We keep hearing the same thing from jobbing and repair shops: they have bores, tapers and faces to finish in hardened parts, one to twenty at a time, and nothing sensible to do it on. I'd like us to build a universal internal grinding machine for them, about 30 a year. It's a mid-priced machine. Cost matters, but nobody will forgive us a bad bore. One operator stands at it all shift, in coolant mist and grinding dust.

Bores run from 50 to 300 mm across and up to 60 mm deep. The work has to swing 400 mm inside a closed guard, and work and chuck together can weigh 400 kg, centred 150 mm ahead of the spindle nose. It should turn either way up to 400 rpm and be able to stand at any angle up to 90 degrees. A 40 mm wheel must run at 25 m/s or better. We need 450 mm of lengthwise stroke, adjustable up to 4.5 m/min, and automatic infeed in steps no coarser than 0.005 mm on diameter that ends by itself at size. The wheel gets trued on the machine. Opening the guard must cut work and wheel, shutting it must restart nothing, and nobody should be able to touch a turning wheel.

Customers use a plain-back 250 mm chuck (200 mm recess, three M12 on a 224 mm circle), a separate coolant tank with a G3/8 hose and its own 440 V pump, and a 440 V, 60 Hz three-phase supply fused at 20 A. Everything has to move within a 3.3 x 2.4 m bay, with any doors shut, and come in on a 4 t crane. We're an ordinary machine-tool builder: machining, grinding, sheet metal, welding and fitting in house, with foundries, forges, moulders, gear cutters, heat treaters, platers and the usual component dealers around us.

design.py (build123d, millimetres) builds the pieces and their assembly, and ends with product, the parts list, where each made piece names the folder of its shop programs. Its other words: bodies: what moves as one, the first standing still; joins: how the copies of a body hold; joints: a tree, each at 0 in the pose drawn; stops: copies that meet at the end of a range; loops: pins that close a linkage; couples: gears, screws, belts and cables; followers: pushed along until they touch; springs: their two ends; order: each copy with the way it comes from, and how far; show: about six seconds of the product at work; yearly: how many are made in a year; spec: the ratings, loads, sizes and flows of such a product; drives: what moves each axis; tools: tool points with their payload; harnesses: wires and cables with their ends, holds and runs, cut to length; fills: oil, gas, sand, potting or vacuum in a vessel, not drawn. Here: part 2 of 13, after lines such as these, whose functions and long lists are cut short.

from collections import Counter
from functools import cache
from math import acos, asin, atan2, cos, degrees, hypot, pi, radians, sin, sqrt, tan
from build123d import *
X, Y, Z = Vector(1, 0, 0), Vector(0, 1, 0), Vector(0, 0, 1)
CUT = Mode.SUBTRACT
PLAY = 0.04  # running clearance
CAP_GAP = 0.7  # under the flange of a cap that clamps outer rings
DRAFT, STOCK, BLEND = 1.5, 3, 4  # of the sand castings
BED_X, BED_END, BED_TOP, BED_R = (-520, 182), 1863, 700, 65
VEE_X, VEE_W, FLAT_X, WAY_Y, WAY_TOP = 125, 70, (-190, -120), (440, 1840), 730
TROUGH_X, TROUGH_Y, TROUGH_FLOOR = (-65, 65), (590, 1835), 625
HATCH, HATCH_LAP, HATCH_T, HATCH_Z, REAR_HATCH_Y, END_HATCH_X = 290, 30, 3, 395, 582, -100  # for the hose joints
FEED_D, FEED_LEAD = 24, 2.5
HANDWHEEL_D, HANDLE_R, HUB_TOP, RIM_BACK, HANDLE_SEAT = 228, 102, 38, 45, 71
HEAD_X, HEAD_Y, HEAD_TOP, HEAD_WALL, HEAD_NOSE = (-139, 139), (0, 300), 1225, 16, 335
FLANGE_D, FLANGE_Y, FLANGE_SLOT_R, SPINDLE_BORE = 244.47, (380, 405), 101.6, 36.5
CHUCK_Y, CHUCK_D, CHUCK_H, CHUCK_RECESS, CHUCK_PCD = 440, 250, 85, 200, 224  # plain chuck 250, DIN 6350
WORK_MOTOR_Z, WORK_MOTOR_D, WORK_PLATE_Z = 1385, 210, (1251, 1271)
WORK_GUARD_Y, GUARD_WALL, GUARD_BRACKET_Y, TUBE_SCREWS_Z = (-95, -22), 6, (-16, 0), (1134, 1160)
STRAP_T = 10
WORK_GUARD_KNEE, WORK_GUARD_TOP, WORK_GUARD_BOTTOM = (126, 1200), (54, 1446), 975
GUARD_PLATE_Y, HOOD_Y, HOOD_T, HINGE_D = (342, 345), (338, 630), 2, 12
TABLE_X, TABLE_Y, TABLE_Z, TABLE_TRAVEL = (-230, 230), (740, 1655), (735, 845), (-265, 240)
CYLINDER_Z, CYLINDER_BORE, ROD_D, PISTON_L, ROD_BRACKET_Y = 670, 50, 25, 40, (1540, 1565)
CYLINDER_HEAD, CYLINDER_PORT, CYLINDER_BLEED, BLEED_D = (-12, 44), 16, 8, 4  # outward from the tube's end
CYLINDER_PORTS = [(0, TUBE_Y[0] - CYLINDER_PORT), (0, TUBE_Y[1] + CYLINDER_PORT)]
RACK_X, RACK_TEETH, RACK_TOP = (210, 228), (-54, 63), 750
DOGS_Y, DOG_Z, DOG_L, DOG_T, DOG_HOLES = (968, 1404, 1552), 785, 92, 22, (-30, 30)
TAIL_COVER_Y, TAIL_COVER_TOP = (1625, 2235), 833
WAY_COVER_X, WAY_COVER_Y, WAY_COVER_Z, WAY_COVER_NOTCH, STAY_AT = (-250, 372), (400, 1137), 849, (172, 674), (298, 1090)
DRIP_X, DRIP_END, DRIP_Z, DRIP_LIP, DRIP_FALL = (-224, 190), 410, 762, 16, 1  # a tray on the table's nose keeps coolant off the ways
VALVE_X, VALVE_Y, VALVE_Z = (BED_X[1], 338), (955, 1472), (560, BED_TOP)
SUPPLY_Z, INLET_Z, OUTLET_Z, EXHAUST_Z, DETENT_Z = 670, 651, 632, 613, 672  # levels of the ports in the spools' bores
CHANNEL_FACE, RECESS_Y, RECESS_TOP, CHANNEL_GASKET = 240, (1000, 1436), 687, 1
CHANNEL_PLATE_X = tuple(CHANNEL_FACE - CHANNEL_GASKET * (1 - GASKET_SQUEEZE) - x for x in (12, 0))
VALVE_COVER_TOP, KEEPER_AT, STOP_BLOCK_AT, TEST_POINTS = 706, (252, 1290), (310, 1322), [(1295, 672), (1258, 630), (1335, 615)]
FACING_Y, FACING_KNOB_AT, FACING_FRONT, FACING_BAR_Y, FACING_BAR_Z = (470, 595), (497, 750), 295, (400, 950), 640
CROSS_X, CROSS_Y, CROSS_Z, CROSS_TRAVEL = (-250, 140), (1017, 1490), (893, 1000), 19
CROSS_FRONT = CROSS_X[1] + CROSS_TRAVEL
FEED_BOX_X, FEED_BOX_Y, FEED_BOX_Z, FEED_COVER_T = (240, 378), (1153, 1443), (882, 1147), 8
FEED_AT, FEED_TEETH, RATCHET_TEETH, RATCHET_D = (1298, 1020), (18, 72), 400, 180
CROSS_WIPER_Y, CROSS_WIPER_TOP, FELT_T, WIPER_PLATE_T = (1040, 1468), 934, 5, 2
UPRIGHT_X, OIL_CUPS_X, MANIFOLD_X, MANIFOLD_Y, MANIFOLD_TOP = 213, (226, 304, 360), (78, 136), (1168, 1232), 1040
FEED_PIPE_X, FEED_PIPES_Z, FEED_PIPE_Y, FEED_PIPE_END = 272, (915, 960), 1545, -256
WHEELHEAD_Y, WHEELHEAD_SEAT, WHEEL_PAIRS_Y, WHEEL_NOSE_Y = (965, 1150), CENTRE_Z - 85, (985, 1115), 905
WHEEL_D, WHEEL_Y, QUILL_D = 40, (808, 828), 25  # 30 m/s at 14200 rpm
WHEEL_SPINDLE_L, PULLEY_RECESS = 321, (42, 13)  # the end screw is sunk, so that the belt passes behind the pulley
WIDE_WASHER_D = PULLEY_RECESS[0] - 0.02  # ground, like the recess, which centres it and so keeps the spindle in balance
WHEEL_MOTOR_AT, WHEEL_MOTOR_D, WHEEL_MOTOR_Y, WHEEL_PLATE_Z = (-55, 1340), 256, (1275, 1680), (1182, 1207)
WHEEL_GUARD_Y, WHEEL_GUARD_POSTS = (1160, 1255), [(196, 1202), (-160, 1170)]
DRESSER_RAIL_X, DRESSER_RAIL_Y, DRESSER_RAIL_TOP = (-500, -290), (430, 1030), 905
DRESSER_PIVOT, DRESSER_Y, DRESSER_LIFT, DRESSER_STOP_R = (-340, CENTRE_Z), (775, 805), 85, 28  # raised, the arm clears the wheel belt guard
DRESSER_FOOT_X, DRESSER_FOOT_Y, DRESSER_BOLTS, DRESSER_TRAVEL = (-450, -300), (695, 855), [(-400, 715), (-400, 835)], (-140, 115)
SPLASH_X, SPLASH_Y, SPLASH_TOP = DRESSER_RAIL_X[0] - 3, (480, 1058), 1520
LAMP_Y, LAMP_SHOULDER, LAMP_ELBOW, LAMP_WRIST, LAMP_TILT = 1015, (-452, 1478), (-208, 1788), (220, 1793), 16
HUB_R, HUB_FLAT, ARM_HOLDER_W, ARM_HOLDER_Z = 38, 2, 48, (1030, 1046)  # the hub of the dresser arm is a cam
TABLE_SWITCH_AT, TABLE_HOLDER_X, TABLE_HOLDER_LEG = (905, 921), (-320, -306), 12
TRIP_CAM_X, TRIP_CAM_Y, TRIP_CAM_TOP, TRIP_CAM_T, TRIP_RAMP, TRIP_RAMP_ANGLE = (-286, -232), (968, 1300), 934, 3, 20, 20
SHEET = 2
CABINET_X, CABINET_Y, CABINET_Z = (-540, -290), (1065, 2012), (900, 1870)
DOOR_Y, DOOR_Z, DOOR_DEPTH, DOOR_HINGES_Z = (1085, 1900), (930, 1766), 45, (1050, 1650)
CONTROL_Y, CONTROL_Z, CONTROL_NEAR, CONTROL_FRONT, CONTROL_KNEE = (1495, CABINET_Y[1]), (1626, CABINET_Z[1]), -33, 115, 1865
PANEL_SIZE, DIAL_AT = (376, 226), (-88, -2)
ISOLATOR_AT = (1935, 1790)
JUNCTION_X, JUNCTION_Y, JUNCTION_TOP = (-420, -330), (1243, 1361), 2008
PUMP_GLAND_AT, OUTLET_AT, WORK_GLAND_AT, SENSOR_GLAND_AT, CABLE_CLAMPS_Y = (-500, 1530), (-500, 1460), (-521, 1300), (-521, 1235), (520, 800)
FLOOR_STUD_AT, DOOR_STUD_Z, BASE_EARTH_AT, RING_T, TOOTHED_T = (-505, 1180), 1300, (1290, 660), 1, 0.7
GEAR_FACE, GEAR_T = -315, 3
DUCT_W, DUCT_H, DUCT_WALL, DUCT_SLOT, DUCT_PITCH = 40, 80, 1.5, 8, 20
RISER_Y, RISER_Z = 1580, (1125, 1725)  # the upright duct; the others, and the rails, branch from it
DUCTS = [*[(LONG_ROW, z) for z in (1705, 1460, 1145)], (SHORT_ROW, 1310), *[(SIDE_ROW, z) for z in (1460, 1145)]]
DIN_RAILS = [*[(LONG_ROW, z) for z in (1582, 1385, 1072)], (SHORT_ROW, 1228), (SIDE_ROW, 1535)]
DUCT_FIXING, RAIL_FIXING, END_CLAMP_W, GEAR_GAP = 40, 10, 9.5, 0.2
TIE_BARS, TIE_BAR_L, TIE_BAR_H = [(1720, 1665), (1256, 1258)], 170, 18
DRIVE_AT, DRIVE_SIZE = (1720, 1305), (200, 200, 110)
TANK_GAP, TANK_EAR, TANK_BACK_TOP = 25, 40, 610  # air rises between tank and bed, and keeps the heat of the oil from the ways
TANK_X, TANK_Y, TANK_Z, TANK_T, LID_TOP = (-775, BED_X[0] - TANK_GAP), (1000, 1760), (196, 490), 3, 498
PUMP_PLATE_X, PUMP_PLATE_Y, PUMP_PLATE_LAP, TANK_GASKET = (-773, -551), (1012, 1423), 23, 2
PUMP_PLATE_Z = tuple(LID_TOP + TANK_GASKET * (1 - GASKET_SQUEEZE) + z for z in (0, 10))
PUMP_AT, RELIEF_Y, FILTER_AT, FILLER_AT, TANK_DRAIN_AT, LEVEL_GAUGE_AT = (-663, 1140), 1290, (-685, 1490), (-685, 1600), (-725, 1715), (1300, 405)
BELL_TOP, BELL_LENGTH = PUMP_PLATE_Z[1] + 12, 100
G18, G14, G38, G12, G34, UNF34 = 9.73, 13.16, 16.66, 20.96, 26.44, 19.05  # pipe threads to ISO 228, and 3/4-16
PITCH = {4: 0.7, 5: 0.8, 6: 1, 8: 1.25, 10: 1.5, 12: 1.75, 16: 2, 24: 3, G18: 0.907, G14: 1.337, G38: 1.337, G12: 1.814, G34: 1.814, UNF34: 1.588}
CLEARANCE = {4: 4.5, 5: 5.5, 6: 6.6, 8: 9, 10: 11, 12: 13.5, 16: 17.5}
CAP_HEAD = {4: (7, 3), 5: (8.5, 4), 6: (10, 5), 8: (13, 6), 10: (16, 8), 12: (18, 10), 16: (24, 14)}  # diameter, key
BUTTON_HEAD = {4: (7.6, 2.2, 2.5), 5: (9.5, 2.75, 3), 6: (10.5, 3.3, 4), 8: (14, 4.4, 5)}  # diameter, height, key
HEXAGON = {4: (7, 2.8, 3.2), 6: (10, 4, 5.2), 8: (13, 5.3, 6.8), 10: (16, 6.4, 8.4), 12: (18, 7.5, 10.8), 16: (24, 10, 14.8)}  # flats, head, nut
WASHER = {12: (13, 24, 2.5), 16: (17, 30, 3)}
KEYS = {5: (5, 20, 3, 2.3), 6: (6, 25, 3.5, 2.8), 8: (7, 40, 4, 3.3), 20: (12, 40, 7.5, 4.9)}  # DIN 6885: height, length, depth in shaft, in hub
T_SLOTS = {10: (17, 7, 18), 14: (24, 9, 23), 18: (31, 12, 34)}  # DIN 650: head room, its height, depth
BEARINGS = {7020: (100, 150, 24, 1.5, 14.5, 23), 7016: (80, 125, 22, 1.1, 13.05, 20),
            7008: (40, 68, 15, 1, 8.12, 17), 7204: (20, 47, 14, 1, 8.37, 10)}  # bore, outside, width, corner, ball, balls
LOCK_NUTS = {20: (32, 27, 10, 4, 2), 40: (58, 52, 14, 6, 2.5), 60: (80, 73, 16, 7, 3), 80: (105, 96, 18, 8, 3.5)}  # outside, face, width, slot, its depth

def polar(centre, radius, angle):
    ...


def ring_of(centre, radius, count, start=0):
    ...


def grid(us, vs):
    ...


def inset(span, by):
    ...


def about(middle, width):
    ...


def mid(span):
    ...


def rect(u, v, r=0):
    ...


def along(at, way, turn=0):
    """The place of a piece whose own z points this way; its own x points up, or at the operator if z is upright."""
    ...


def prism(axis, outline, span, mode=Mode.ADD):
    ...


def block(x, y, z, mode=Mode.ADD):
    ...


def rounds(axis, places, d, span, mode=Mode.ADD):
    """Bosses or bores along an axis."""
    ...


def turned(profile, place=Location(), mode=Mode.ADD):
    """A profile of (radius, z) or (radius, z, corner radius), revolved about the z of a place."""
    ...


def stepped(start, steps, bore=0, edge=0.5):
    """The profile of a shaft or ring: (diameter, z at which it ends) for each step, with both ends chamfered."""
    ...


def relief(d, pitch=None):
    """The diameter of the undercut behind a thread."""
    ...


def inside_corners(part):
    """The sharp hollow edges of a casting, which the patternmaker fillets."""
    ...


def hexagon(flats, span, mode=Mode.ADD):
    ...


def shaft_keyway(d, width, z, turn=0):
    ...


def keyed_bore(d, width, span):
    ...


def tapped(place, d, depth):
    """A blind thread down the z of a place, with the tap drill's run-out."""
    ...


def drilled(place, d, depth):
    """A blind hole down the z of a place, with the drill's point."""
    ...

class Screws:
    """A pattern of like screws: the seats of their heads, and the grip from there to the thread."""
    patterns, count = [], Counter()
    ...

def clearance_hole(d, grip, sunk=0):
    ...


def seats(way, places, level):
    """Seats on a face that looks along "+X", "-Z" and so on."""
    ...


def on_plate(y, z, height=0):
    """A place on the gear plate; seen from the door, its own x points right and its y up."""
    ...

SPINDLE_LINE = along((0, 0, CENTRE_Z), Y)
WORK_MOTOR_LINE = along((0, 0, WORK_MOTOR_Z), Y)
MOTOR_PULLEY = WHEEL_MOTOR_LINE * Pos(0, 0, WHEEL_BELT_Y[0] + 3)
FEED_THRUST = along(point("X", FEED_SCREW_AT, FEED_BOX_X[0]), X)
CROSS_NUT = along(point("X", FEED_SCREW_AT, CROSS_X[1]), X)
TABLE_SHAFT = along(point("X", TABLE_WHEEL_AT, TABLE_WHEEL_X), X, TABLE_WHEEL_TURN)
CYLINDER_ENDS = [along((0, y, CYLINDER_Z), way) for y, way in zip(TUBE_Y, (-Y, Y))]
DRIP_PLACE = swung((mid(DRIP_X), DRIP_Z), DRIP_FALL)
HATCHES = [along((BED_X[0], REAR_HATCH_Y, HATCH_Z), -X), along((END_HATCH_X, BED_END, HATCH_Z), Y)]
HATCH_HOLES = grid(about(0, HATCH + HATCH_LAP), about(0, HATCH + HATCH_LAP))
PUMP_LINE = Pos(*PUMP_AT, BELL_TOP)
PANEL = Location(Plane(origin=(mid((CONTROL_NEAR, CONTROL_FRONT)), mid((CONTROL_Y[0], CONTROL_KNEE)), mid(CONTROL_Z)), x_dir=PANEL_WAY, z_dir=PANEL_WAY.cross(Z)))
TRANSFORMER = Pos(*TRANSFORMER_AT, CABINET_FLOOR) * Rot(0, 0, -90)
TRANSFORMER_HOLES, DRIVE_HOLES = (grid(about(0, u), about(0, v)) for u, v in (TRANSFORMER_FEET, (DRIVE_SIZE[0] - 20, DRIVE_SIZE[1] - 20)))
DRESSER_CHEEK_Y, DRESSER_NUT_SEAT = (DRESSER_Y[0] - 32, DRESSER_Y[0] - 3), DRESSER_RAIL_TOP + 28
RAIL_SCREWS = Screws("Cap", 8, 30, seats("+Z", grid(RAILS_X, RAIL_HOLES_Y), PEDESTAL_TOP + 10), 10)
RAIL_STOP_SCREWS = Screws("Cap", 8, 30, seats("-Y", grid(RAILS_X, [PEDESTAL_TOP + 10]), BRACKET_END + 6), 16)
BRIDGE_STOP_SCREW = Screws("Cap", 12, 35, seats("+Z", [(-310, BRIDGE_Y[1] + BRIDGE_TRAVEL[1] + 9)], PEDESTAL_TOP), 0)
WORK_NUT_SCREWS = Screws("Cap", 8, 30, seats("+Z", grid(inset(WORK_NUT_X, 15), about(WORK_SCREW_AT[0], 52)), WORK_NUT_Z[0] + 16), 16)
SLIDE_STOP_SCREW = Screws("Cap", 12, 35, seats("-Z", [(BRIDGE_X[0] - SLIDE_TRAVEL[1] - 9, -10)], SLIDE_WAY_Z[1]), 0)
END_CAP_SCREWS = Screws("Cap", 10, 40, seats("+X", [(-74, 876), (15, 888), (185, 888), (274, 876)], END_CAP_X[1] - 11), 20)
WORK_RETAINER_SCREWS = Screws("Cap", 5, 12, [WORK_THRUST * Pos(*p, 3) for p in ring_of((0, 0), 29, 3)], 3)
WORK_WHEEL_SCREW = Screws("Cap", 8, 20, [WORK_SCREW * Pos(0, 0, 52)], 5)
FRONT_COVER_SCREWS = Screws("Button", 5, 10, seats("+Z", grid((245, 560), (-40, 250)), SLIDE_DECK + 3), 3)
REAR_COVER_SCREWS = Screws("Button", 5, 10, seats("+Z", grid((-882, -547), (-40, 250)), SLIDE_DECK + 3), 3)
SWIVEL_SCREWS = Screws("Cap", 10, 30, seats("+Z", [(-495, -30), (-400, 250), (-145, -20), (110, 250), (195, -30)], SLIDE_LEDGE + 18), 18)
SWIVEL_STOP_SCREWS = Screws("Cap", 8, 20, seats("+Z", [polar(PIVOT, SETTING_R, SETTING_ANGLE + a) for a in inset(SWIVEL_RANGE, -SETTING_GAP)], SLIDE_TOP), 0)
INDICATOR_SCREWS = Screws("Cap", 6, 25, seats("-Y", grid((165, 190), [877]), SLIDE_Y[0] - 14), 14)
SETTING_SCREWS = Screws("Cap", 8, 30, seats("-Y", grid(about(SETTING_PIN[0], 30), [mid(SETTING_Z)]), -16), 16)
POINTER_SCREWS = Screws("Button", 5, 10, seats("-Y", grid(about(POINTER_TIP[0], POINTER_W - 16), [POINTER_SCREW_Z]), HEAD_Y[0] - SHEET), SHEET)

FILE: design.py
HEAD_FRONT_SCREWS = Screws("Cap", 8, 20, [SPINDLE_LINE * Pos(*p, HEAD_NOSE + 6) for p in ring_of((0, 0), FLANGE_SLOT_R + 1, 6)], 6)
HEAD_REAR_SCREWS = Screws("Cap", 6, 16, [SPINDLE_LINE * Pos(*p, -4) * Rot(180, 0, 0) for p in ring_of((0, 0), 73, 4, 45)], 4)
CHUCK_PLATE_SCREWS = Screws("Cap", 16, 40, [SPINDLE_LINE * Pos(*p, FLANGE_Y[1] + 18) for p in ring_of((0, 0), 76.2, 6, 30)], 18)
CHUCK_BOLTS = ring_of((0, 0), CHUCK_PCD / 2, 3)  # reached through the slots of the flange
CHUCK_SCREWS = Screws("Cap", 12, 35, [SPINDLE_LINE * Pos(*p, CHUCK_Y - 18) * Rot(180, 0, 0) for p in CHUCK_BOLTS], 18)
WORK_MOTOR_SCREWS = Screws("Hex", 10, 25, seats("+Z", grid((-95, 95), (88, 202)), WORK_PLATE_Z[1] + 10), 10)
WORK_PULLEY_SCREW = Screws("Cap", 8, 20, [WORK_MOTOR_LINE * Pos(0, 0, -67) * Rot(180, 0, 0)], 5)
GUARD_BRACKET_SCREWS = Screws("Cap", 8, 20, seats("-Y", grid((-85, 85), [1210]), -7), 7)
GUARD_BACK_SCREWS = Screws("Button", 5, 10, seats("-Y", grid((-40, 40), [1215]) + grid((-80, 80), [1265]), GUARD_BRACKET_Y[0] - 3), 3)
WORK_GUARD_SIDE = degrees(atan2(WORK_GUARD_TOP[1] - WORK_GUARD_KNEE[1], WORK_GUARD_TOP[0] - WORK_GUARD_KNEE[0]))
WORK_GUARD_SCREWS = Screws("Button", 6, 16, [along((side * x, -9, z), (side * sin(radians(WORK_GUARD_SIDE)), 0, -cos(radians(WORK_GUARD_SIDE))))
                                             for side in (1, -1) for x, z in (polar(WORK_GUARD_KNEE, s, WORK_GUARD_SIDE) for s in (22, 108))], GUARD_WALL)
STRAP_SCREWS = Screws("Button", 8, 16, seats("-Y", grid((-80, 80), [1153]), WORK_GUARD_Y[0]), GUARD_WALL)
TUBE_SCREWS = Screws("Cap", 10, 12, seats("-Y", grid([0], TUBE_SCREWS_Z), WORK_GUARD_Y[0]), 0)
BAFFLE_SCREWS = Screws("Button", 5, 10, seats("+Y", grid((-42, 42), [1145]), WORK_GUARD_Y[0] + GUARD_WALL + STRAP_T + SHEET), SHEET)
GUARD_PLATE_SCREWS = Screws("Button", 8, 16, seats("+Y", grid((-155, 155), (1030, 1210)), GUARD_PLATE_Y[1]), 3)

CYLINDER_SCREWS = Screws("Cap", 10, 30, seats("+Z", grid((-48, 48), [y for _, y in CYLINDER_PORTS]), TROUGH_FLOOR + 12), 12)
GLAND_HOLES = ring_of((0, 0), 24, 3)
GLAND_SCREWS = Screws("Cap", 5, 12, [CYLINDER_ENDS[1] * Pos(*p, CYLINDER_HEAD[1] + 3) for p in GLAND_HOLES], 3)
WIPER_HOLES = grid((-180, -130, VEE_X - 28, VEE_X + 28), [746])
WIPER_SCREWS = Screws("Button", 5, 16, seats("-Y", WIPER_HOLES, TABLE_Y[0] - 7) + seats("+Y", WIPER_HOLES, TABLE_Y[1] + 7), 7)
ROD_BRACKET_SCREWS = Screws("Cap", 10, 40, seats("+Z", grid((-25, 25), [mid(ROD_BRACKET_Y)]), TABLE_Z[0] + 22), 22)
TABLE_WHEEL_SCREW = Screws("Cap", 8, 20, [TABLE_SHAFT * Pos(0, 0, 42)], 5)
RACK_SCREWS = Screws("Cap", 6, 25, seats("+X", grid((800, 970, 1140, 1310), [742]), RACK_X[0] + 10), 10)
DOG_SCREWS = Screws("Cap", 8, 30, seats("+X", [(y + s, DOG_Z) for y in DOGS_Y for s in DOG_HOLES], TABLE_X[1] + 13), 14)
TAIL_COVER_SCREWS = Screws("Hex", 8, 16, seats("+Z", grid((-180, -60, 60, 180), [TAIL_COVER_Y[0] + 15]), TAIL_COVER_TOP), 3)
WAY_COVER_SCREWS = Screws("Hex", 8, 16, seats("+Z", grid((-170, 140), [WAY_COVER_Y[0] - 18]), BED_TOP + 3), 3)
DRIP_HOLES = grid((*inset(DRIP_X, 30), mid(DRIP_X)), [DRIP_Z + 20])
DRIP_SCREWS = Screws("Button", 8, 16, [DRIP_PLACE * seat for seat in seats("-Y", DRIP_HOLES, TABLE_Y[0] - SHEET)], SHEET)
STAY_FOOT_SCREW = Screws("Hex", 8, 16, seats("+Z", [(STAY_AT[0], STAY_AT[1] + 28)], BED_TOP + 5), 5)
STAY_TOP_SCREW = Screws("Button", 5, 10, seats("+Z", [(STAY_AT[0], STAY_AT[1] + 28)], WAY_COVER_Z + 3), 3)
VALVE_BOX_SCREWS = Screws("Cap", 12, 60, seats("+X", grid(inset(VALVE_Y, 17), (580, 664)), VALVE_X[0] + 42), 42)
CHANNEL_PLATE_HOLES = [*grid((1035, 1100, 1150), [600]), *grid((1150, 1195, 1260, 1330, 1375), [672]), *grid((1270, 1320), [572]), (1315, OUTLET_Z), (1402, 598)]
CHANNEL_PLATE_SCREWS = Screws("Cap", 6, 25, seats("-X", CHANNEL_PLATE_HOLES, CHANNEL_PLATE_X[0]), CHANNEL_FACE - CHANNEL_PLATE_X[0])
KEEPER_HOLES, STOP_BLOCK_HOLES = (-18, 18), (-6, 18)
VALVE_BLOCK_SCREWS = Screws("Cap", 6, 35, seats("+Z", [(x, y + s) for (x, y), holes in ((KEEPER_AT, KEEPER_HOLES), (STOP_BLOCK_AT, STOP_BLOCK_HOLES)) for s in holes],
                                                VALVE_COVER_TOP + 19), 25)
VALVE_COVER_SCREWS = Screws("Countersunk", 6, 20, seats("+Z", grid((252, 312), (1197, 1424)), VALVE_COVER_TOP), 6)
FACING_BAR_SCREWS = Screws("Cap", 10, 40, seats("+X", grid((430, 675, 920), [FACING_BAR_Z]), BED_X[1] + 20), 20)
FACING_CLAMP_SCREW = Screws("Hex", 12, 50, seats("+X", [(mid(FACING_Y) + 20, FACING_BAR_Z)], 265), 0)

SLIDE_BASE_SCREWS = Screws("Hex", 12, 50, seats("+Z", grid((-140, 112), (987, 1512)), 870), 25)
CROSS_NUT_SCREWS = Screws("Cap", 6, 16, [CROSS_NUT * Pos(*p, -7) for p in ring_of((0, 0), 25, 3)], 5)
APRON_SCREWS = Screws("Cap", 10, 40, seats("+X", grid((1050, 1117), [950]), CROSS_FRONT + 20), 20)
CROSS_WIPER_HOLES, WIPER_GRIP = grid((1065, 1165, 1255, 1345, 1445), [926]), FELT_T + WIPER_PLATE_T
REAR_WIPER_SCREWS = Screws("Button", 5, 16, seats("-X", CROSS_WIPER_HOLES, CROSS_X[0] - WIPER_GRIP), WIPER_GRIP)
FRONT_WIPER_SCREWS = Screws("Button", 5, 16, seats("+X", CROSS_WIPER_HOLES, CROSS_X[1] + WIPER_GRIP), WIPER_GRIP)
FEED_RETAINER_SCREWS = Screws("Cap", 5, 12, [FEED_THRUST * Pos(*p, 3) for p in ring_of((0, 0), 29, 3)], 3)
FEED_GEAR_SCREW = Screws("Cap", 8, 20, [FEED_THRUST * Pos(0, 0, 52)], 5)
FEED_BOX_SCREWS = Screws("Cap", 10, 30, seats("+X", grid((1184, 1370), (912, 1000)), FEED_BOX_X[0] + 13), 13)
PAD_SCREWS = Screws("Button", 8, 16, seats("-Y", grid((277, 306, 335), [1026]), FEED_BOX_Y[0] - 2), 0)
FEED_COVER_SCREWS = Screws("Cap", 5, 12, seats("+X", [*grid(inset(FEED_BOX_Y, 7), (900, 1085)), (FEED_AT[0], FEED_BOX_Z[1] - 7)], FEED_BOX_X[1] + 3), 3)
PIPE_BLOCK_SCREWS = Screws("Cap", 8, 30, seats("+Z", grid([-195], about(FEED_PIPE_Y + 34, 20)), TABLE_Z[1] + 16), 16)
MANIFOLD_SCREWS = Screws("Cap", 8, 30, seats("+Z", grid([MANIFOLD_X[1] - 16], inset(MANIFOLD_Y, 13)), MANIFOLD_TOP - 22), 18)
WHEELHEAD_SCREWS = Screws("Cap", 12, 35, seats("+Z", grid((-88, 86), (1040, 1128)), WHEELHEAD_SEAT + 14), 14)
WHEEL_FRONT_SCREWS = Screws("Cap", 6, 16, [SPINDLE_LINE * Pos(*p, WHEELHEAD_Y[0] - 6) * Rot(180, 0, 0) for p in ring_of((0, 0), 46, 4, 45)], 6)
WHEEL_REAR_SCREWS = Screws("Cap", 6, 16, [SPINDLE_LINE * Pos(*p, WHEELHEAD_Y[1] + 5) for p in ring_of((0, 0), 46, 4, 45)], 5)
WHEEL_SCREW = Screws("Cap", 6, 16, [SPINDLE_LINE * Pos(0, 0, WHEEL_Y[0] + 6) * Rot(180, 0, 0)], 2)
WHEEL_PULLEY_SCREW = Screws("Cap", 8, 20, [SPINDLE_LINE * Pos(0, 0, WHEEL_NOSE_Y + WHEEL_SPINDLE_L + 5)], 5)
MOTOR_PULLEY_SCREW = Screws("Cap", 8, 20, [MOTOR_PULLEY * Pos(0, 0, -4) * Rot(180, 0, 0)], 5)
MOTOR_STAND_SCREWS = Screws("Hex", 12, 35, seats("+Z", grid((-222, 112), (1350, 1450)), CROSS_Z[1] + 16), 16)
WHEEL_PLATE_SLOTS = seats("+Z", grid(about(WHEEL_MOTOR_AT[0], 190), (1320, 1490)), WHEEL_PLATE_Z[1])  # a spanner reaches them beside the motor
WHEEL_PLATE_SCREWS = Screws("Hex", 12, 50, [p * Pos(0, 0, WASHER[12][2]) for p in WHEEL_PLATE_SLOTS], WHEEL_PLATE_Z[1] - WHEEL_PLATE_Z[0] + WASHER[12][2])
WHEEL_MOTOR_SCREWS = Screws("Hex", 10, 25, seats("+Z", grid(about(WHEEL_MOTOR_AT[0], 216), (1375, 1553)), WHEEL_PLATE_Z[1] + 14), 14)
WHEEL_GUARD_SCREWS = Screws("Cap", 8, 20, seats("-Y", grid((-130, 20), [1171]), WHEEL_GUARD_Y[1]), 8)
SPEED_PLATE_SCREWS = Screws("Button", 5, 10, seats("-Y", [(-87, 1274), (28, 1274), (143, 1274), (143, 1209)], WHEEL_GUARD_Y[0]), 0)

DRESSER_RAIL_SCREWS = Screws("Hex", 12, 35, seats("+Z", grid((-470, -320), inset(DRESSER_RAIL_Y, 20)), BED_TOP + 18), 18)
DRESSER_STOP_SCREWS = Screws("Cap", 8, 20, seats("+Z", [(-340, y + s) for y, s in zip(inset(DRESSER_FOOT_Y, -CAP_HEAD[8][0] / 2), DRESSER_TRAVEL)], DRESSER_RAIL_TOP), 0)
ARM_HOLDER_SCREWS = Screws("Cap", 6, 35, seats("+Y", grid(about(DRESSER_PIVOT[0], 30), [mid(ARM_HOLDER_Z)]), DRESSER_CHEEK_Y[1] + 23), 23)
TABLE_HOLDER_SCREWS = Screws("Cap", 6, 25, seats("+Z", grid([mid(TABLE_HOLDER_X)], (828, 845)), DRESSER_NUT_SEAT + TABLE_HOLDER_LEG), TABLE_HOLDER_LEG)
TRIP_CAM_SCREWS = Screws("Cap", 6, 16, seats("-Z", grid([-241], (1010, 1145, 1280)), TABLE_Z[1] - TRIP_CAM_T), TRIP_CAM_T)
SPLASH_SCREWS = Screws("Hex", 8, 16, seats("-X", grid((520, 730, 940), [880]), SPLASH_X), 3)
CABLE_CLAMP_SCREWS = Screws("Button", 5, 16, seats("-X", grid(CABLE_CLAMPS_Y, about(WORK_GLAND_AT[1], 28)), SPLASH_X - 8), 11)
LAMP_SCREWS = Screws("Cap", 6, 16, seats("-Y", [(LAMP_SHOULDER[0] + s, LAMP_SHOULDER[1] - s) for s in (-22, 22)], SPLASH_Y[1] - 11), 11)
STAND_SCREWS = Screws("Hex", 12, 35, seats("+Z", grid((-470, -350), (1110, 1780)), BED_TOP + 8), 8)
CABINET_SCREWS = Screws("Hex", 8, 16, seats("+Z", grid((-440, -380), (1130, 1800)), CABINET_Z[0] + 3), 3)
PANEL_SCREWS = Screws("Button", 4, 8, [PANEL * Pos(*p, SHEET) for p in grid(range(-178, 179, 89), (-105, 105)) + grid((-178, 178), [0])], 2 * SHEET)
DIAL_SCREWS = Screws("Button", 6, 16, [PANEL * Pos(*p, SHEET) for p in grid(about(DIAL_AT[0], 136), about(DIAL_AT[1], 140))], SHEET)
ISOLATOR_SCREWS = Screws("Button", 5, 16, seats("+X", grid([ISOLATOR_AT[0]], about(ISOLATOR_AT[1], 104)), CONTROL_FRONT + 8), 8 + SHEET)
JUNCTION_SCREWS = Screws("Button", 5, 10, seats("-Z", grid([mid(JUNCTION_X)], inset(JUNCTION_Y, 22)), CABINET_Z[1] - 3), 3)
JUNCTION_LID_SCREWS = Screws("Button", 4, 8, seats("-Y", grid([mid(JUNCTION_X)], (CABINET_Z[1] + 9, JUNCTION_TOP - 9)), JUNCTION_Y[0] - SHEET), SHEET)
GEAR_PLATE_POSTS = grid(inset(DOOR_Y, 75), inset(DOOR_Z, 60))
GEAR_PLATE_SCREWS = Screws("Hex", 8, 16, seats("-X", GEAR_PLATE_POSTS, GEAR_FACE), GEAR_T)
DIN_RAIL_SCREWS = Screws("Button", 5, 10, [on_plate(y, z, 1) for row, z in DIN_RAILS for y in inset(row, RAIL_FIXING)], 1 + GEAR_T)
DUCT_SCREWS = Screws("Button", 5, 10, [on_plate(y, z, DUCT_WALL) for row, z in DUCTS for y in inset(row, DUCT_FIXING)]
                     + [on_plate(RISER_Y, z, DUCT_WALL) for z in (*inset(RISER_Z, DUCT_FIXING), mid(RISER_Z))], DUCT_WALL + GEAR_T)
TIE_BAR_SCREWS = Screws("Button", 5, 10, [on_plate(y, z, SHEET) for middle, z in TIE_BARS for y in about(middle, TIE_BAR_L - 16)], SHEET + GEAR_T)
DC_DRIVE_SCREWS = Screws("Button", 5, 10, [on_plate(*DRIVE_AT, 3) * Pos(*p) for p in DRIVE_HOLES], 3 + GEAR_T)
GEAR_SCREWS = DIN_RAIL_SCREWS, DUCT_SCREWS, TIE_BAR_SCREWS, DC_DRIVE_SCREWS
TRANSFORMER_SCREWS = Screws("Hex", 8, 16, [TRANSFORMER * Pos(*p, 3) for p in TRANSFORMER_HOLES], 6)
EARTH_SCREW = Screws("Cap", 6, 25, seats("-X", [BASE_EARTH_AT], BED_X[0] - RING_T - TOOTHED_T), RING_T + TOOTHED_T)
HATCH_SCREWS = Screws("Button", 8, 16, [hatch * Pos(*p, HATCH_T) for hatch in HATCHES for p in HATCH_HOLES], HATCH_T)
TANK_FIXINGS = grid((1030, 1380, 1730), [550]) + grid(inset(TANK_Y, -TANK_EAR / 2), [250])
TANK_SCREWS = Screws("Hex", 12, 50, seats("-X", TANK_FIXINGS, TANK_X[1] - TANK_T), TANK_T + TANK_GAP)
PUMP_PLATE_SCREWS = Screws("Cap", 6, 25, seats("+Z", grid(inset(PUMP_PLATE_X, 11), (*inset(PUMP_PLATE_Y, 11), 1245)), PUMP_PLATE_Z[1]), PUMP_PLATE_Z[1] - LID_TOP)
FILTER_SCREWS = Screws("Cap", 6, 16, seats("+Z", grid([FILTER_AT[0]], about(FILTER_AT[1], 90)), LID_TOP + 9), 9)
FILLER_SCREWS = Screws("Button", 5, 10, seats("+Z", ring_of(FILLER_AT, 36, 3), LID_TOP + 3), 3)
PUMP_MOTOR_SCREWS = Screws("Hex", 10, 35, seats("+Z", ring_of(PUMP_AT, 82.5, 4, 45), BELL_TOP + 10), 22)
PUMP_BOLTS = grid((32.5, -63.5), (-35.75, 35.75))  # group 2 flange
PUMP_SCREWS = Screws("Cap", 8, 30, [PUMP_LINE * Pos(*p, -BELL_LENGTH - 16) * Rot(180, 0, 0) for p in PUMP_BOLTS], 16)


# Standard parts

@cache
def make_screw(kind, d, length):
    with BuildPart() as screw:
        shank = [(0, -length), (d / 2 - 0.6, -length), (d / 2, 0.6 - length), (d / 2, 0)]
        if kind == "Cap":
            head, key = CAP_HEAD[d]
            turned([*shank, (head / 2, 0), (head / 2, 0.9 * d), (head / 2 - 0.1 * d, d), (0, d)])
            hexagon(key, (0.45 * d, d), CUT)
        elif kind == "Button":
            head, high, key = BUTTON_HEAD[d]
            turned([*shank, (head / 2, 0), (head / 2, 0.2 * high), (0.41 * head, 0.62 * high), (0.22 * head, high), (0, high)])
            hexagon(key, (0.4 * high, high), CUT)
        elif kind == "Countersunk":
            turned([*shank[:-1], (d / 2, -0.62 * d), (1.12 * d, 0), (0, 0)])
            hexagon(BUTTON_HEAD[d][2], (-0.4 * d, 0), CUT)
        else:
            turned([*shank, (0, 0)])
            hexagon(HEXAGON[d][0], (0, HEXAGON[d][1]))
    return screw.part


def make_stud(d, length, key=0):
    with BuildPart() as stud:
        turned(stepped(-length, [(d, 0)], edge=0.6))
        if key:
            hexagon(key, (-6, 0), CUT)
    return stud.part


def make_nut(d):
    with BuildPart() as nut:
        flats, _, high = HEXAGON[d]
        hexagon(flats, (0, high))
        turned([(d / 2, 0), (flats / 2, 0), (flats / 2 + 0.6 * high, high / 2), (flats / 2, high), (d / 2, high)], mode=Mode.INTERSECT)
    return nut.part


def make_washer(bore, outside, thick):
    with BuildPart() as washer:
        turned(rect((bore / 2, outside / 2), (0, thick)))
    return washer.part


def make_wave_washer():
    wave = [(-15, 0), (-7.5, 0.6), (0, 0), (7.5, 0.6), (15, 0)]
    with BuildPart() as washer:  # 1.4 high when free, 0.7 when fitted
        prism("Y", wave + [(x, z + 0.3) for x, z in wave[::-1]], (-15, 15))
        turned(rect((8.5, 14.5), (0, 1)), mode=Mode.INTERSECT)
    return washer.part


def make_dowel(d, length):
    with BuildPart() as dowel:
        turned(stepped(0, [(d, length)], edge=0.4))
    return dowel.part


def make_key(width):
    with BuildPart() as key:
        with BuildSketch():
            SlotOverall(KEYS[width][1], width)
        extrude(amount=KEYS[width][0])
    return key.part


def make_outer_ring(number):
    bore, outside, width, corner, ball, _ = BEARINGS[number]
    mean = (bore + outside) / 4
    with BuildPart() as ring:
        with BuildSketch(Plane.XZ):  # a high shoulder at the back, relieved at the front
            Polygon((mean + 0.2 * ball, 0), (outside / 2, 0), (outside / 2, width), (mean + 0.47 * ball, width),
                    (mean + 0.47 * ball, width / 2), (mean + 0.2 * ball, width / 2), align=None)
            with Locations((mean, width / 2)):
                Circle(0.52 * ball, mode=CUT)
        revolve(axis=Axis.Z)
        chamfer(ring.edges().filter_by(GeomType.CIRCLE).group_by(SortBy.RADIUS)[-1], corner)
    return ring.part


def make_inner_ring(number):
    bore, outside, width, corner, ball, balls = BEARINGS[number]
    mean = (bore + outside) / 4
    with BuildPart() as ring:
        with BuildSketch(Plane.XZ):
            Polygon((bore / 2, 0), (mean - 0.3 * ball, 0), (mean - 0.3 * ball, width), (bore / 2, width), align=None)
            with Locations((mean, width / 2)):  # the cage
                Rectangle(0.24 * ball, 0.86 * width)
        revolve(axis=Axis.Z)
        chamfer(ring.edges().filter_by(GeomType.CIRCLE).group_by(SortBy.RADIUS)[0], corner)
        with Locations((0, 0, width / 2)):
            with PolarLocations(mean, balls):
                Sphere(ball / 2)
    return ring.part


def make_lock_nut(d):
    outside, face, width, slot, deep = LOCK_NUTS[d]
    with BuildPart() as nut:
        turned([(d / 2, 0), (face / 2, 0), (outside / 2, (outside - face) / 2), (outside / 2, width), (d / 2, width)])
        with PolarLocations(outside / 2, 3, 60):
            Box(2 * deep, slot, 3 * width, mode=CUT)
    return nut.part


def make_ball_knob():
    with BuildPart() as knob:
        with Locations((0, 0, 13)):
            Sphere(16)
        split(bisect_by=Plane.XY)
        rounds("Z", [(0, 0)], 10, (0, 18), CUT)
    return knob.part


def make_star_knob():
    with BuildPart() as knob:
        turned([(0, 0), (8, 0), (8, 10), (20, 14), (20, 25, 4), (0, 25)])
        rounds("Z", ring_of((0, 0), 23, 5), 16, (0, 25), CUT)
        rounds("Z", [(0, 0)], 8, (0, 15), CUT)
    return knob.part


def make_fitting(tube, thread, flats):
    """A straight cutting-ring fitting; its stud points down from the port's face."""
    with BuildPart() as fitting:
        turned(stepped(-12, [(thread, 0), (flats - 3, 12)]))
        hexagon(flats, (0, 7))
        hexagon(flats, (12, 26))
        rounds("Z", [(0, 0)], tube, (10, 26), CUT)
        rounds("Z", [(0, 0)], tube - 4, (-12, 10), CUT)
    return fitting.part


STUD_NOSE, LONG_NOSE, UNION_NOSE, BULKHEAD_TAIL, NOSE_BORE = 22, 50, 14, 36, 7
FITTINGS = {G18: (14, 4), G14: (18, 6), G38: (22, NOSE_BORE), G12: (27, NOSE_BORE), G34: (36, 19)}  # flats, bore


def make_hose_stud(size, nose=STUD_NOSE):
    flats, bore = FITTINGS[size]
    with BuildPart() as stud:
        turned(stepped(-12, [(size, 0), (18, nose)]))
        hexagon(flats, (0, 8))
        rounds("Z", [(0, 0)], bore, (-12, nose), CUT)
    return stud.part


def make_hose_union(tube, flats):
    with BuildPart() as union:
        turned(stepped(-16, [(flats - 5, UNION_NOSE)], min(tube - 4, NOSE_BORE)))
        hexagon(flats, (-16, 0))
        rounds("Z", [(0, 0)], tube, (-16, 0), CUT)
    return union.part


def elbow_nose(size):
    """Where the line leaves an elbow."""
    half = FITTINGS[size][0] / 2
    return along((half + 12, 0, half + 2), X)


def make_elbow(size, stud=12, tail=0, tube=0):
    """An elbow with a stud, with a stud and a tail that passes a wall, or with a cutting-ring nut for a tube."""
    (flats, bore), nose = FITTINGS[size], elbow_nose(size)
    with BuildPart() as elbow:
        prism("Z", rect(about(0, flats), about(0, flats), 3), (0, flats + 2))
        turned(stepped(-13, [(size, 0)]), nose)
        if tube:
            hexagon(flats + 1, (-16, 0))
            rounds("Z", [(0, 0)], tube, (-16, 0), CUT)
        else:
            rounds("Z", [(0, 0)], size, (-stud, 0))
        if tail:
            rounds("Z", [(0, 0)], 11, (-tail, 0))
        rounds("Z", [(0, 0)], bore, (-stud - tail, nose.position.Z), CUT)
        drilled(nose, bore - 0.2, nose.position.X + bore / 4)
    return elbow.part

def make_plug(size, key, collar=0, length=8):
    with BuildPart() as plug:
        turned(stepped(-length, [(size, 0), (collar, 3)] if collar else [(size, 0)]))
        hexagon(key, (-2 if collar else -length / 2, 3), CUT)
    return plug.part


def make_o_ring(bore, cord=2):
    with BuildPart() as ring:
        Torus((bore + cord) / 2, cord / 2)
    return ring.part


def face_seal(place):
    """The recess of an O-ring 7 x 2, up the z of a place."""
    turned(rect((0, 5.6), (0, 1.5)), place, CUT)


def make_shaft_seal(bore, outside, width):
    r, rim = bore / 2, outside / 2
    with BuildPart() as seal:
        turned([(r + 1, 0), (rim, 0), (rim, width), (rim - 2, width), (rim - 2, 2), (r + 3, 2), (r + 3, width - 2), (r + 1.5, width - 2), (r, width - 3.5)])
    return seal.part


def make_circlip():
    with BuildPart() as clip:  # DIN 471, for a shaft of 20
        rounds("Z", [(-0.5, 0)], 23.2, (0, 1.2))
        rounds("Z", grid([11.2], (-3.4, 3.4)), 4.4, (0, 1.2))
        rounds("Z", [(0, 0)], 19, (0, 1.2), CUT)
        rounds("Z", grid([11.2], (-3.4, 3.4)), 2, (0, 1.2), CUT)
        block((0, 15), (-1, 1), (0, 1.2), CUT)
    return clip.part


def coil(spring):
    r = spring["outer"] / 2
    turned(rect((r - spring["wire"], r), (0, spring["fitted_length"])))


def make_grommet(bore, hole, lip, wall=TANK_T):
    with BuildPart() as grommet:
        turned(stepped(-wall / 2 - 3, [(lip, -wall / 2), (hole, wall / 2), (lip, wall / 2 + 3)], bore, 1.5))
    return grommet.part


CLINCH_NUTS = {4: (5.4, 7.9, 2), 5: (6.4, 8.7, 2), 6: (8.7, 11, 4)}  # shank, body, height


def make_clinch_nut(d):
    shank, body, high = CLINCH_NUTS[d]
    with BuildPart() as nut:
        turned(stepped(-0.9, [(shank, 0), (body, high)], d, 0.1))
    return nut.part


def clinch_seats(*patterns):
    return [seat * Pos(0, 0, -screws.grip) * Rot(180, 0, 0) for screws in patterns for seat in screws.seats]


def clinch_holes(*patterns):
    for screws in patterns:
        with Locations(*clinch_seats(screws)):
            Cylinder(CLINCH_NUTS[screws.d][0] / 2, 8, mode=CUT)


STUD_FLANGE = 1.5


def make_weld_stud(d, length, flange):
    with BuildPart() as stud:
        rounds("Z", [(0, 0)], flange, (0, STUD_FLANGE))
        turned(stepped(0, [(d - 0.66 * PITCH[d], 2), (d, length)], edge=0.6 * PITCH[d]))
    return stud.part


def make_tie_mount():
    with BuildPart() as mount:
        prism("Z", rect((-20, 20), (-20, 20), 3), (0, 2))
        prism("Y", [(-9, 2), (9, 2), (6, 7), (-6, 7)], (-7, 7))
        block((-9, 9), (-3, 3), (2, 4.5), CUT)
    return mount.part


def make_oil_nipple():
    with BuildPart() as nipple:
        turned([(0, -5.5), (4, -5.5), (4, 3), (2.45, 4.4), (2.45, 5.8), (3.25, 6.8), (3.25, 7.9), (1.6, 10.5), (0, 10.5)])
        hexagon(9, (0, 3))
        rounds("Z", [(0, 0)], 2.5, (-5.5, 8), CUT)
    return nipple.part


# Pieces that several modules use

def make_end_washer():
    with BuildPart() as washer:  # the screws in shaft ends are set with thread locker
        turned(stepped(0, [(32, 4)], bore=CLEARANCE[8]))
    return washer.part


def make_wide_end_washer():
    with BuildPart() as washer:
        turned(stepped(0, [(WIDE_WASHER_D, 4)], bore=CLEARANCE[8]))
    return washer.part


def make_t_bolt(d, slot, length):
    """DIN 787; z = 0 is the top of the slotted face."""
    room, high, deep = T_SLOTS[slot]
    with BuildPart() as bolt:
        prism("Z", rect(about(0, room - 3), about(0, room - 3), 2), (2 - deep, high - deep))
        turned(stepped(high - deep - 1, [(d, high - deep + length)]))
    return bolt.part


def make_retainer():
    """Clamps the outer rings of a feed screw's bearings."""
    with BuildPart() as retainer:
        turned(stepped(-5, [(47 - PLAY, CAP_GAP), (72, 8)], bore=38))
        with Locations(*[(*p, 3) for p in ring_of((0, 0), 29, 3)]):
            clearance_hole(5, 3, 6)
    return retainer.part


def feed_screw(length, collar):
    """A feed screw from the face of its bearing housing: thread, collar, bearing seat, M20 x 1, keyed end."""
    turned(stepped(-length, [(FEED_D, collar - 14), (20, collar - 6), (28, collar), (20, 10), (16, 47)], edge=1))
    shaft_keyway(16, 5, 24)
    tapped(Pos(0, 0, 47), 8, 17)


RIM_MIDDLE, HUB_FACE_D = mid((RIM_BACK, HANDLE_SEAT)), 60
SPOKE_LINE = [(18, 22), (HANDWHEEL_D / 2 - 10, RIM_MIDDLE)]


def handwheel_casting():
    rim, front = HANDWHEEL_D / 2, HANDLE_SEAT + STOCK
    with BuildPart() as wheel:
        turned([(rim - 19, RIM_BACK, 8), (rim + STOCK - 0.5, RIM_BACK, 4), (rim + STOCK, RIM_MIDDLE), (rim + STOCK - 0.5, front, 4), (rim - 19, front, 11)])
        turned([(0, -STOCK), (29, -STOCK), (30.5, HUB_TOP + STOCK, 9), (0, HUB_TOP + STOCK)])
        for (reach, height), size in zip(SPOKE_LINE, ((18, 10), (14, 7))):  # a dished spoke
            with BuildSketch(Plane.YZ.offset(reach)):
                with Locations((0, height)):
                    Ellipse(*size)
        spoke = loft(mode=Mode.PRIVATE)
        with PolarLocations(0, 3):
            add(spoke)
        rounds("Z", [(HANDLE_R, 0)], 20, (RIM_MIDDLE - 1, front - 0.5))
        fillet(inside_corners(wheel.part), BLEND)
    return wheel.part


def handwheel_rim():
    with BuildPart() as rim:
        turned([(0, RIM_BACK), (HANDWHEEL_D / 2, RIM_BACK, 4), (HANDWHEEL_D / 2, HANDLE_SEAT, 4), (0, HANDLE_SEAT)])
    return rim.part


def make_handwheel():
    with BuildPart() as outline:
        add(handwheel_rim())
        rounds("Z", [(0, 0)], HANDWHEEL_D - 12, (0, RIM_MIDDLE))
    with BuildPart() as wheel:
        add(handwheel_casting())
        add(outline.part, mode=Mode.INTERSECT)
        rounds("Z", [(0, 0)], HUB_FACE_D, (HUB_TOP, RIM_BACK), CUT)
        tapped(Pos(HANDLE_R, 0, HANDLE_SEAT), 10, 15)
        keyed_bore(16, 5, (0, HUB_TOP))
    return wheel.part


def stud_end(length):
    """The profile of an M10 stud with its undercut, from the axis to the shoulder at z = 0."""
    return [(0, -length), (4, -length), (5, 1 - length), (5, -3), (relief(10) / 2, -3), (relief(10) / 2, 0)]


def make_handle():
    with BuildPart() as handle:  # set with thread locker
        turned([*stud_end(13), (9, 0), (9, 5), (5, 18, 20), (15, 66, 22), (7, 84, 8), (0, 84)])
    return handle.part


SHORT_LEVER, VALVE_LEVER, LEVER_D, LEVER_SHANK = 90, 135, 13, (12, 15)


def lever_rod(length):
    """A rod with a shank that is pressed home, and M10 for its knob; length is from shoulder to shoulder."""
    turned(stepped(-LEVER_SHANK[1], [(LEVER_SHANK[0] + 0.03, 0), (LEVER_D, length), (relief(10), length + 3), (10, length + 16)], edge=1))


def lever_seat(place):
    drilled(place, LEVER_SHANK[0], LEVER_SHANK[1] + 1)


def make_short_lever():
    with BuildPart() as lever:
        lever_rod(SHORT_LEVER)
    return lever.part


def make_valve_lever():
    with BuildPart() as lever:
        lever_rod(VALVE_LEVER)
    return lever.part


# Units as sold

HOOD_HINGE_L = 60  # length
HOOD_HINGE_D = 12  # barrel diameter
HOOD_HINGE_PIN = 7  # pin diameter
HOOD_HINGE_LIFT = 22  # height that the door lifts to come off
HOOD_HINGE_RING = 1  # thickness of the brass ring between the halves
HOOD_HINGE_NIPPLE = 0  # 1 if the upper half has a grease nipple M6, else 0


def hood_hinge_helper(side):
    """Half a barrel with its rounded end; side -1 is the lower half."""
    long = (HOOD_HINGE_L - HOOD_HINGE_RING) / 2
    with BuildPart() as half:
        with Locations(Location((0, side * (HOOD_HINGE_L - long) / 2, HOOD_HINGE_D / 2), (90, 0, 0))):
            Cylinder(HOOD_HINGE_D / 2, long)
        fillet(half.edges().filter_by(GeomType.CIRCLE).sort_by(lambda e: side * e.center().Y)[-1], HOOD_HINGE_D * 0.36)
    return half.part


def make_hood_hinge_lower_half():
    with BuildPart() as half:
        add(hood_hinge_helper(-1))
        with Locations(Location((0, (HOOD_HINGE_LIFT - HOOD_HINGE_RING) / 2, HOOD_HINGE_D / 2), (90, 0, 0))):
            Cylinder(HOOD_HINGE_PIN / 2, HOOD_HINGE_LIFT + HOOD_HINGE_RING)
        chamfer(half.edges().filter_by(GeomType.CIRCLE).sort_by(Axis.Y)[-1], HOOD_HINGE_PIN * 0.15)
        with Locations(Location((0, -PLAY, HOOD_HINGE_D / 2), (90, 0, 0))):  # its thrust ring
            Cylinder(HOOD_HINGE_D / 2 - 0.5, HOOD_HINGE_RING + PLAY)
    return half.part


def make_hood_hinge_upper_half():
    with BuildPart() as half:
        add(hood_hinge_helper(1))
        with Locations(Location((0, HOOD_HINGE_LIFT / 2, HOOD_HINGE_D / 2), (90, 0, 0))):
            Cylinder(HOOD_HINGE_PIN / 2 + 0.1, HOOD_HINGE_LIFT + 2, mode=Mode.SUBTRACT)
        if HOOD_HINGE_NIPPLE:
            with Locations((0, HOOD_HINGE_L / 4, HOOD_HINGE_D - 0.5)):
                Cylinder(3.8, 3.5, align=(Align.CENTER, Align.CENTER, Align.MIN))
                Cylinder(2.2, 8, align=(Align.CENTER, Align.CENTER, Align.MIN))
                with Locations((0, 0, 7)):
                    Cylinder(3.2, 2.5, align=(Align.CENTER, Align.CENTER, Align.MIN))
                Cylinder(1, 20, mode=Mode.SUBTRACT)  # the grease's way to the pin
    return half.part


DOOR_HINGE_L = 80  # length
DOOR_HINGE_D = 16  # barrel diameter
DOOR_HINGE_PIN = 9  # pin diameter
DOOR_HINGE_LIFT = 29  # height that the door lifts to come off
DOOR_HINGE_RING = 1.5  # thickness of the brass ring between the halves
DOOR_HINGE_NIPPLE = 0  # 1 if the upper half has a grease nipple M6, else 0


def door_hinge_helper(side):
    """Half a barrel with its rounded end; side -1 is the lower half."""
    long = (DOOR_HINGE_L - DOOR_HINGE_RING) / 2
    with BuildPart() as half:
        with Locations(Location((0, side * (DOOR_HINGE_L - long) / 2, DOOR_HINGE_D / 2), (90, 0, 0))):
            Cylinder(DOOR_HINGE_D / 2, long)
        fillet(half.edges().filter_by(GeomType.CIRCLE).sort_by(lambda e: side * e.center().Y)[-1], DOOR_HINGE_D * 0.36)
    return half.part


def make_door_hinge_lower_half():
    with BuildPart() as half:
        add(door_hinge_helper(-1))
        with Locations(Location((0, (DOOR_HINGE_LIFT - DOOR_HINGE_RING) / 2, DOOR_HINGE_D / 2), (90, 0, 0))):
            Cylinder(DOOR_HINGE_PIN / 2, DOOR_HINGE_LIFT + DOOR_HINGE_RING)
        chamfer(half.edges().filter_by(GeomType.CIRCLE).sort_by(Axis.Y)[-1], DOOR_HINGE_PIN * 0.15)
        with Locations(Location((0, -PLAY, DOOR_HINGE_D / 2), (90, 0, 0))):  # its thrust ring
            Cylinder(DOOR_HINGE_D / 2 - 0.5, DOOR_HINGE_RING + PLAY)
    return half.part


def make_door_hinge_upper_half():
    with BuildPart() as half:
        add(door_hinge_helper(1))
        with Locations(Location((0, DOOR_HINGE_LIFT / 2, DOOR_HINGE_D / 2), (90, 0, 0))):
            Cylinder(DOOR_HINGE_PIN / 2 + 0.1, DOOR_HINGE_LIFT + 2, mode=Mode.SUBTRACT)
        if DOOR_HINGE_NIPPLE:
            with Locations((0, DOOR_HINGE_L / 4, DOOR_HINGE_D - 0.5)):
                Cylinder(3.8, 3.5, align=(Align.CENTER, Align.CENTER, Align.MIN))
                Cylinder(2.2, 8, align=(Align.CENTER, Align.CENTER, Align.MIN))
                with Locations((0, 0, 7)):
                    Cylinder(3.2, 2.5, align=(Align.CENTER, Align.CENTER, Align.MIN))
                Cylinder(1, 20, mode=Mode.SUBTRACT)  # the grease's way to the pin
    return half.part


SELECTOR_REACH = 14  # handle's length from the axis to its pointer end
SELECTOR_BEZEL = 30  # bezel diameter
SELECTOR_RIM = 9  # bezel height above the panel
SELECTOR_FACE = 23  # diameter of the turning part in the bezel
SELECTOR_TALL = 25  # highest point above the panel
SELECTOR_DRAWN = 0
SELECTOR_PANEL = 2  # panel thickness that the nut is drawn for
SELECTOR_BLOCKS = 2  # contact blocks: one in the middle, or two left and right of it
SELECTOR_DEPTH = 45  # depth behind the panel's front, without wires


def make_selector_head():
    with BuildPart() as head:
        with Locations((0, 0, SELECTOR_RIM / 2)):
            Cylinder(SELECTOR_BEZEL / 2, SELECTOR_RIM)
        chamfer(head.edges().group_by(Axis.Z)[-1], 1.5)
        with Locations((0, 0, -8)):
            Cylinder(11, 16)  # M22 barrel through the panel
        with Locations((0, 11.5, -0.4 * SELECTOR_PANEL)):
            Box(3, 2.4, 0.8 * SELECTOR_PANEL)  # lug that sits in the hole's notch
        with Locations((0, 0, SELECTOR_RIM / 2 + 1)):
            Cylinder(SELECTOR_FACE / 2 + 0.15, SELECTOR_RIM - 2, mode=Mode.SUBTRACT)  # pocket for the turning part
        with Locations((0, 0, -9)):
            Cylinder(8, 14, mode=Mode.SUBTRACT)
        turned(rect((10.3, 11), (-13.6, -11.9)), mode=CUT)  # groove for the carrier's catches
    return head.part


def make_selector_nut():
    with BuildPart() as nut:
        with Locations((0, 0, -SELECTOR_PANEL - 2.5)):
            Cylinder(14.3, 5)
            Cylinder(11, 5, mode=Mode.SUBTRACT)
            with PolarLocations(14.6, 12):
                Cylinder(1.2, 5, mode=Mode.SUBTRACT)  # grips for the ring spanner
    return nut.part


def make_selector_handle():
    with BuildPart() as handle:
        with Locations((0, 0, SELECTOR_RIM / 2 + 1.25)):
            Cylinder(SELECTOR_FACE / 2, SELECTOR_RIM - 1.5)
        with BuildSketch(Plane.XY.offset(SELECTOR_RIM + 0.3)):
            with Locations((0, (SELECTOR_REACH - 13) / 2)):
                RectangleRounded(8, SELECTOR_REACH + 13, 3.5)
        extrude(amount=SELECTOR_TALL - SELECTOR_RIM - 0.3, taper=3)
        fillet(handle.edges().group_by(Axis.Z)[-1], 0.8)
        with Locations((0, SELECTOR_REACH / 2 + 1, SELECTOR_TALL)):
            Box(1.6, SELECTOR_REACH - 5, 1, mode=Mode.SUBTRACT)  # white pointer line
    return handle.part.rotate(Axis.Z, SELECTOR_DRAWN)


def make_selector_contacts():
    deep = SELECTOR_DEPTH - 20
    with BuildPart() as contacts:
        with Locations((0, 0, -16)):
            Box(30, 34, 8)  # carrier, clipped on the barrel
        with Locations((0, 0, -14)):
            Cylinder(11.05, 4, mode=Mode.SUBTRACT)
        for side in (-1, 1):
            prism("X", [(side * 11.05, -12), (side * 10.5, -13.1), (side * 10.5, -13.5), (side * 11.05, -13.5)], (-4, 4))
            block((-12, 12), (side * 12.2, side * 13.4), (-18, -12), CUT)
        with Locations((0, 0, -20 - deep / 2)):
            with GridLocations(20, 1, SELECTOR_BLOCKS, 1):  # three places, 10 apart; of two blocks the middle stays free
                Box(9.8, 40, deep)
        with Locations((0, 0, -SELECTOR_DEPTH)):
            with GridLocations(20, 30, SELECTOR_BLOCKS, 2):
                Cylinder(3.3, 8, mode=Mode.SUBTRACT)
        with Locations((0, 0, -SELECTOR_DEPTH + 3)):
            with GridLocations(20, 30, SELECTOR_BLOCKS, 2):
                Cylinder(2.9, 2)  # terminal screws
                with Locations((0, 0, -1)):
                    Box(5, 0.8, 1.2, mode=Mode.SUBTRACT)
        with Locations((0, 0, -SELECTOR_DEPTH + 8)):
            with GridLocations(20, 40, SELECTOR_BLOCKS, 2):
                Box(5, 8, 4, mode=Mode.SUBTRACT)  # wire entries
    return contacts.part


BUTTON_BEZEL = 29.5  # bezel diameter
BUTTON_BEZEL_H = 11  # bezel height
BUTTON_THREAD = 22  # barrel thread, major diameter
BUTTON_BUTTON = 22.5  # button diameter
BUTTON_RAISE = 0  # button's top above the bezel
BUTTON_TRAVEL = 4  # button travel
BUTTON_PANEL = 2  # panel thickness for which the nut is drawn
BUTTON_BLOCKS = [-10]  # x of each contact block's middle
BUTTON_BLOCK_L = 40  # contact block length, along y
BUTTON_DEPTH = 52  # depth behind the panel's front


def make_button_barrel():
    with BuildPart() as barrel:
        with Locations((0, 0, BUTTON_BEZEL_H / 2)):
            Cylinder(BUTTON_BEZEL / 2, BUTTON_BEZEL_H)
        chamfer(barrel.edges().sort_by(Axis.Z)[-1], 2.2)
        with Locations((0, 0, -9)):
            Cylinder(BUTTON_THREAD / 2, 18)
        with Locations((0, 0, 1)):
            Cylinder(BUTTON_BUTTON / 2 + 0.15, 20, align=(Align.CENTER, Align.CENTER, Align.MIN), mode=Mode.SUBTRACT)
        with Locations((0, BUTTON_THREAD / 2, -0.8)):
            Box(3, 2.4, 1.6)  # key for the notch in the panel
    return barrel.part


def make_button_button():
    with BuildPart() as button:
        with Locations((0, 0, 1.2 + BUTTON_TRAVEL)):
            Cylinder(BUTTON_BUTTON / 2, BUTTON_BEZEL_H + BUTTON_RAISE - 1.2 - BUTTON_TRAVEL, align=(Align.CENTER, Align.CENTER, Align.MIN))
        fillet(button.edges().sort_by(Axis.Z)[-1], 0.8)
    return button.part


def make_mushroom_button():
    under = BUTTON_BEZEL_H + BUTTON_TRAVEL + 0.2
    with BuildPart() as button:
        turned([(0, 1.2 + BUTTON_TRAVEL), (BUTTON_BUTTON / 2, 1.2 + BUTTON_TRAVEL), (BUTTON_BUTTON / 2, under), (15, under), (15, under + 10, 5), (0, under + 10)])
    return button.part


def make_button_nut():
    with BuildPart() as nut:
        with BuildSketch(Plane.XY.offset(-BUTTON_PANEL)):
            Circle(14)
            with PolarLocations(14, 12):
                Circle(1, mode=Mode.SUBTRACT)  # grips for the ring spanner
            Circle(BUTTON_THREAD / 2 + 0.05, mode=Mode.SUBTRACT)
        extrude(amount=-5)
    return nut.part
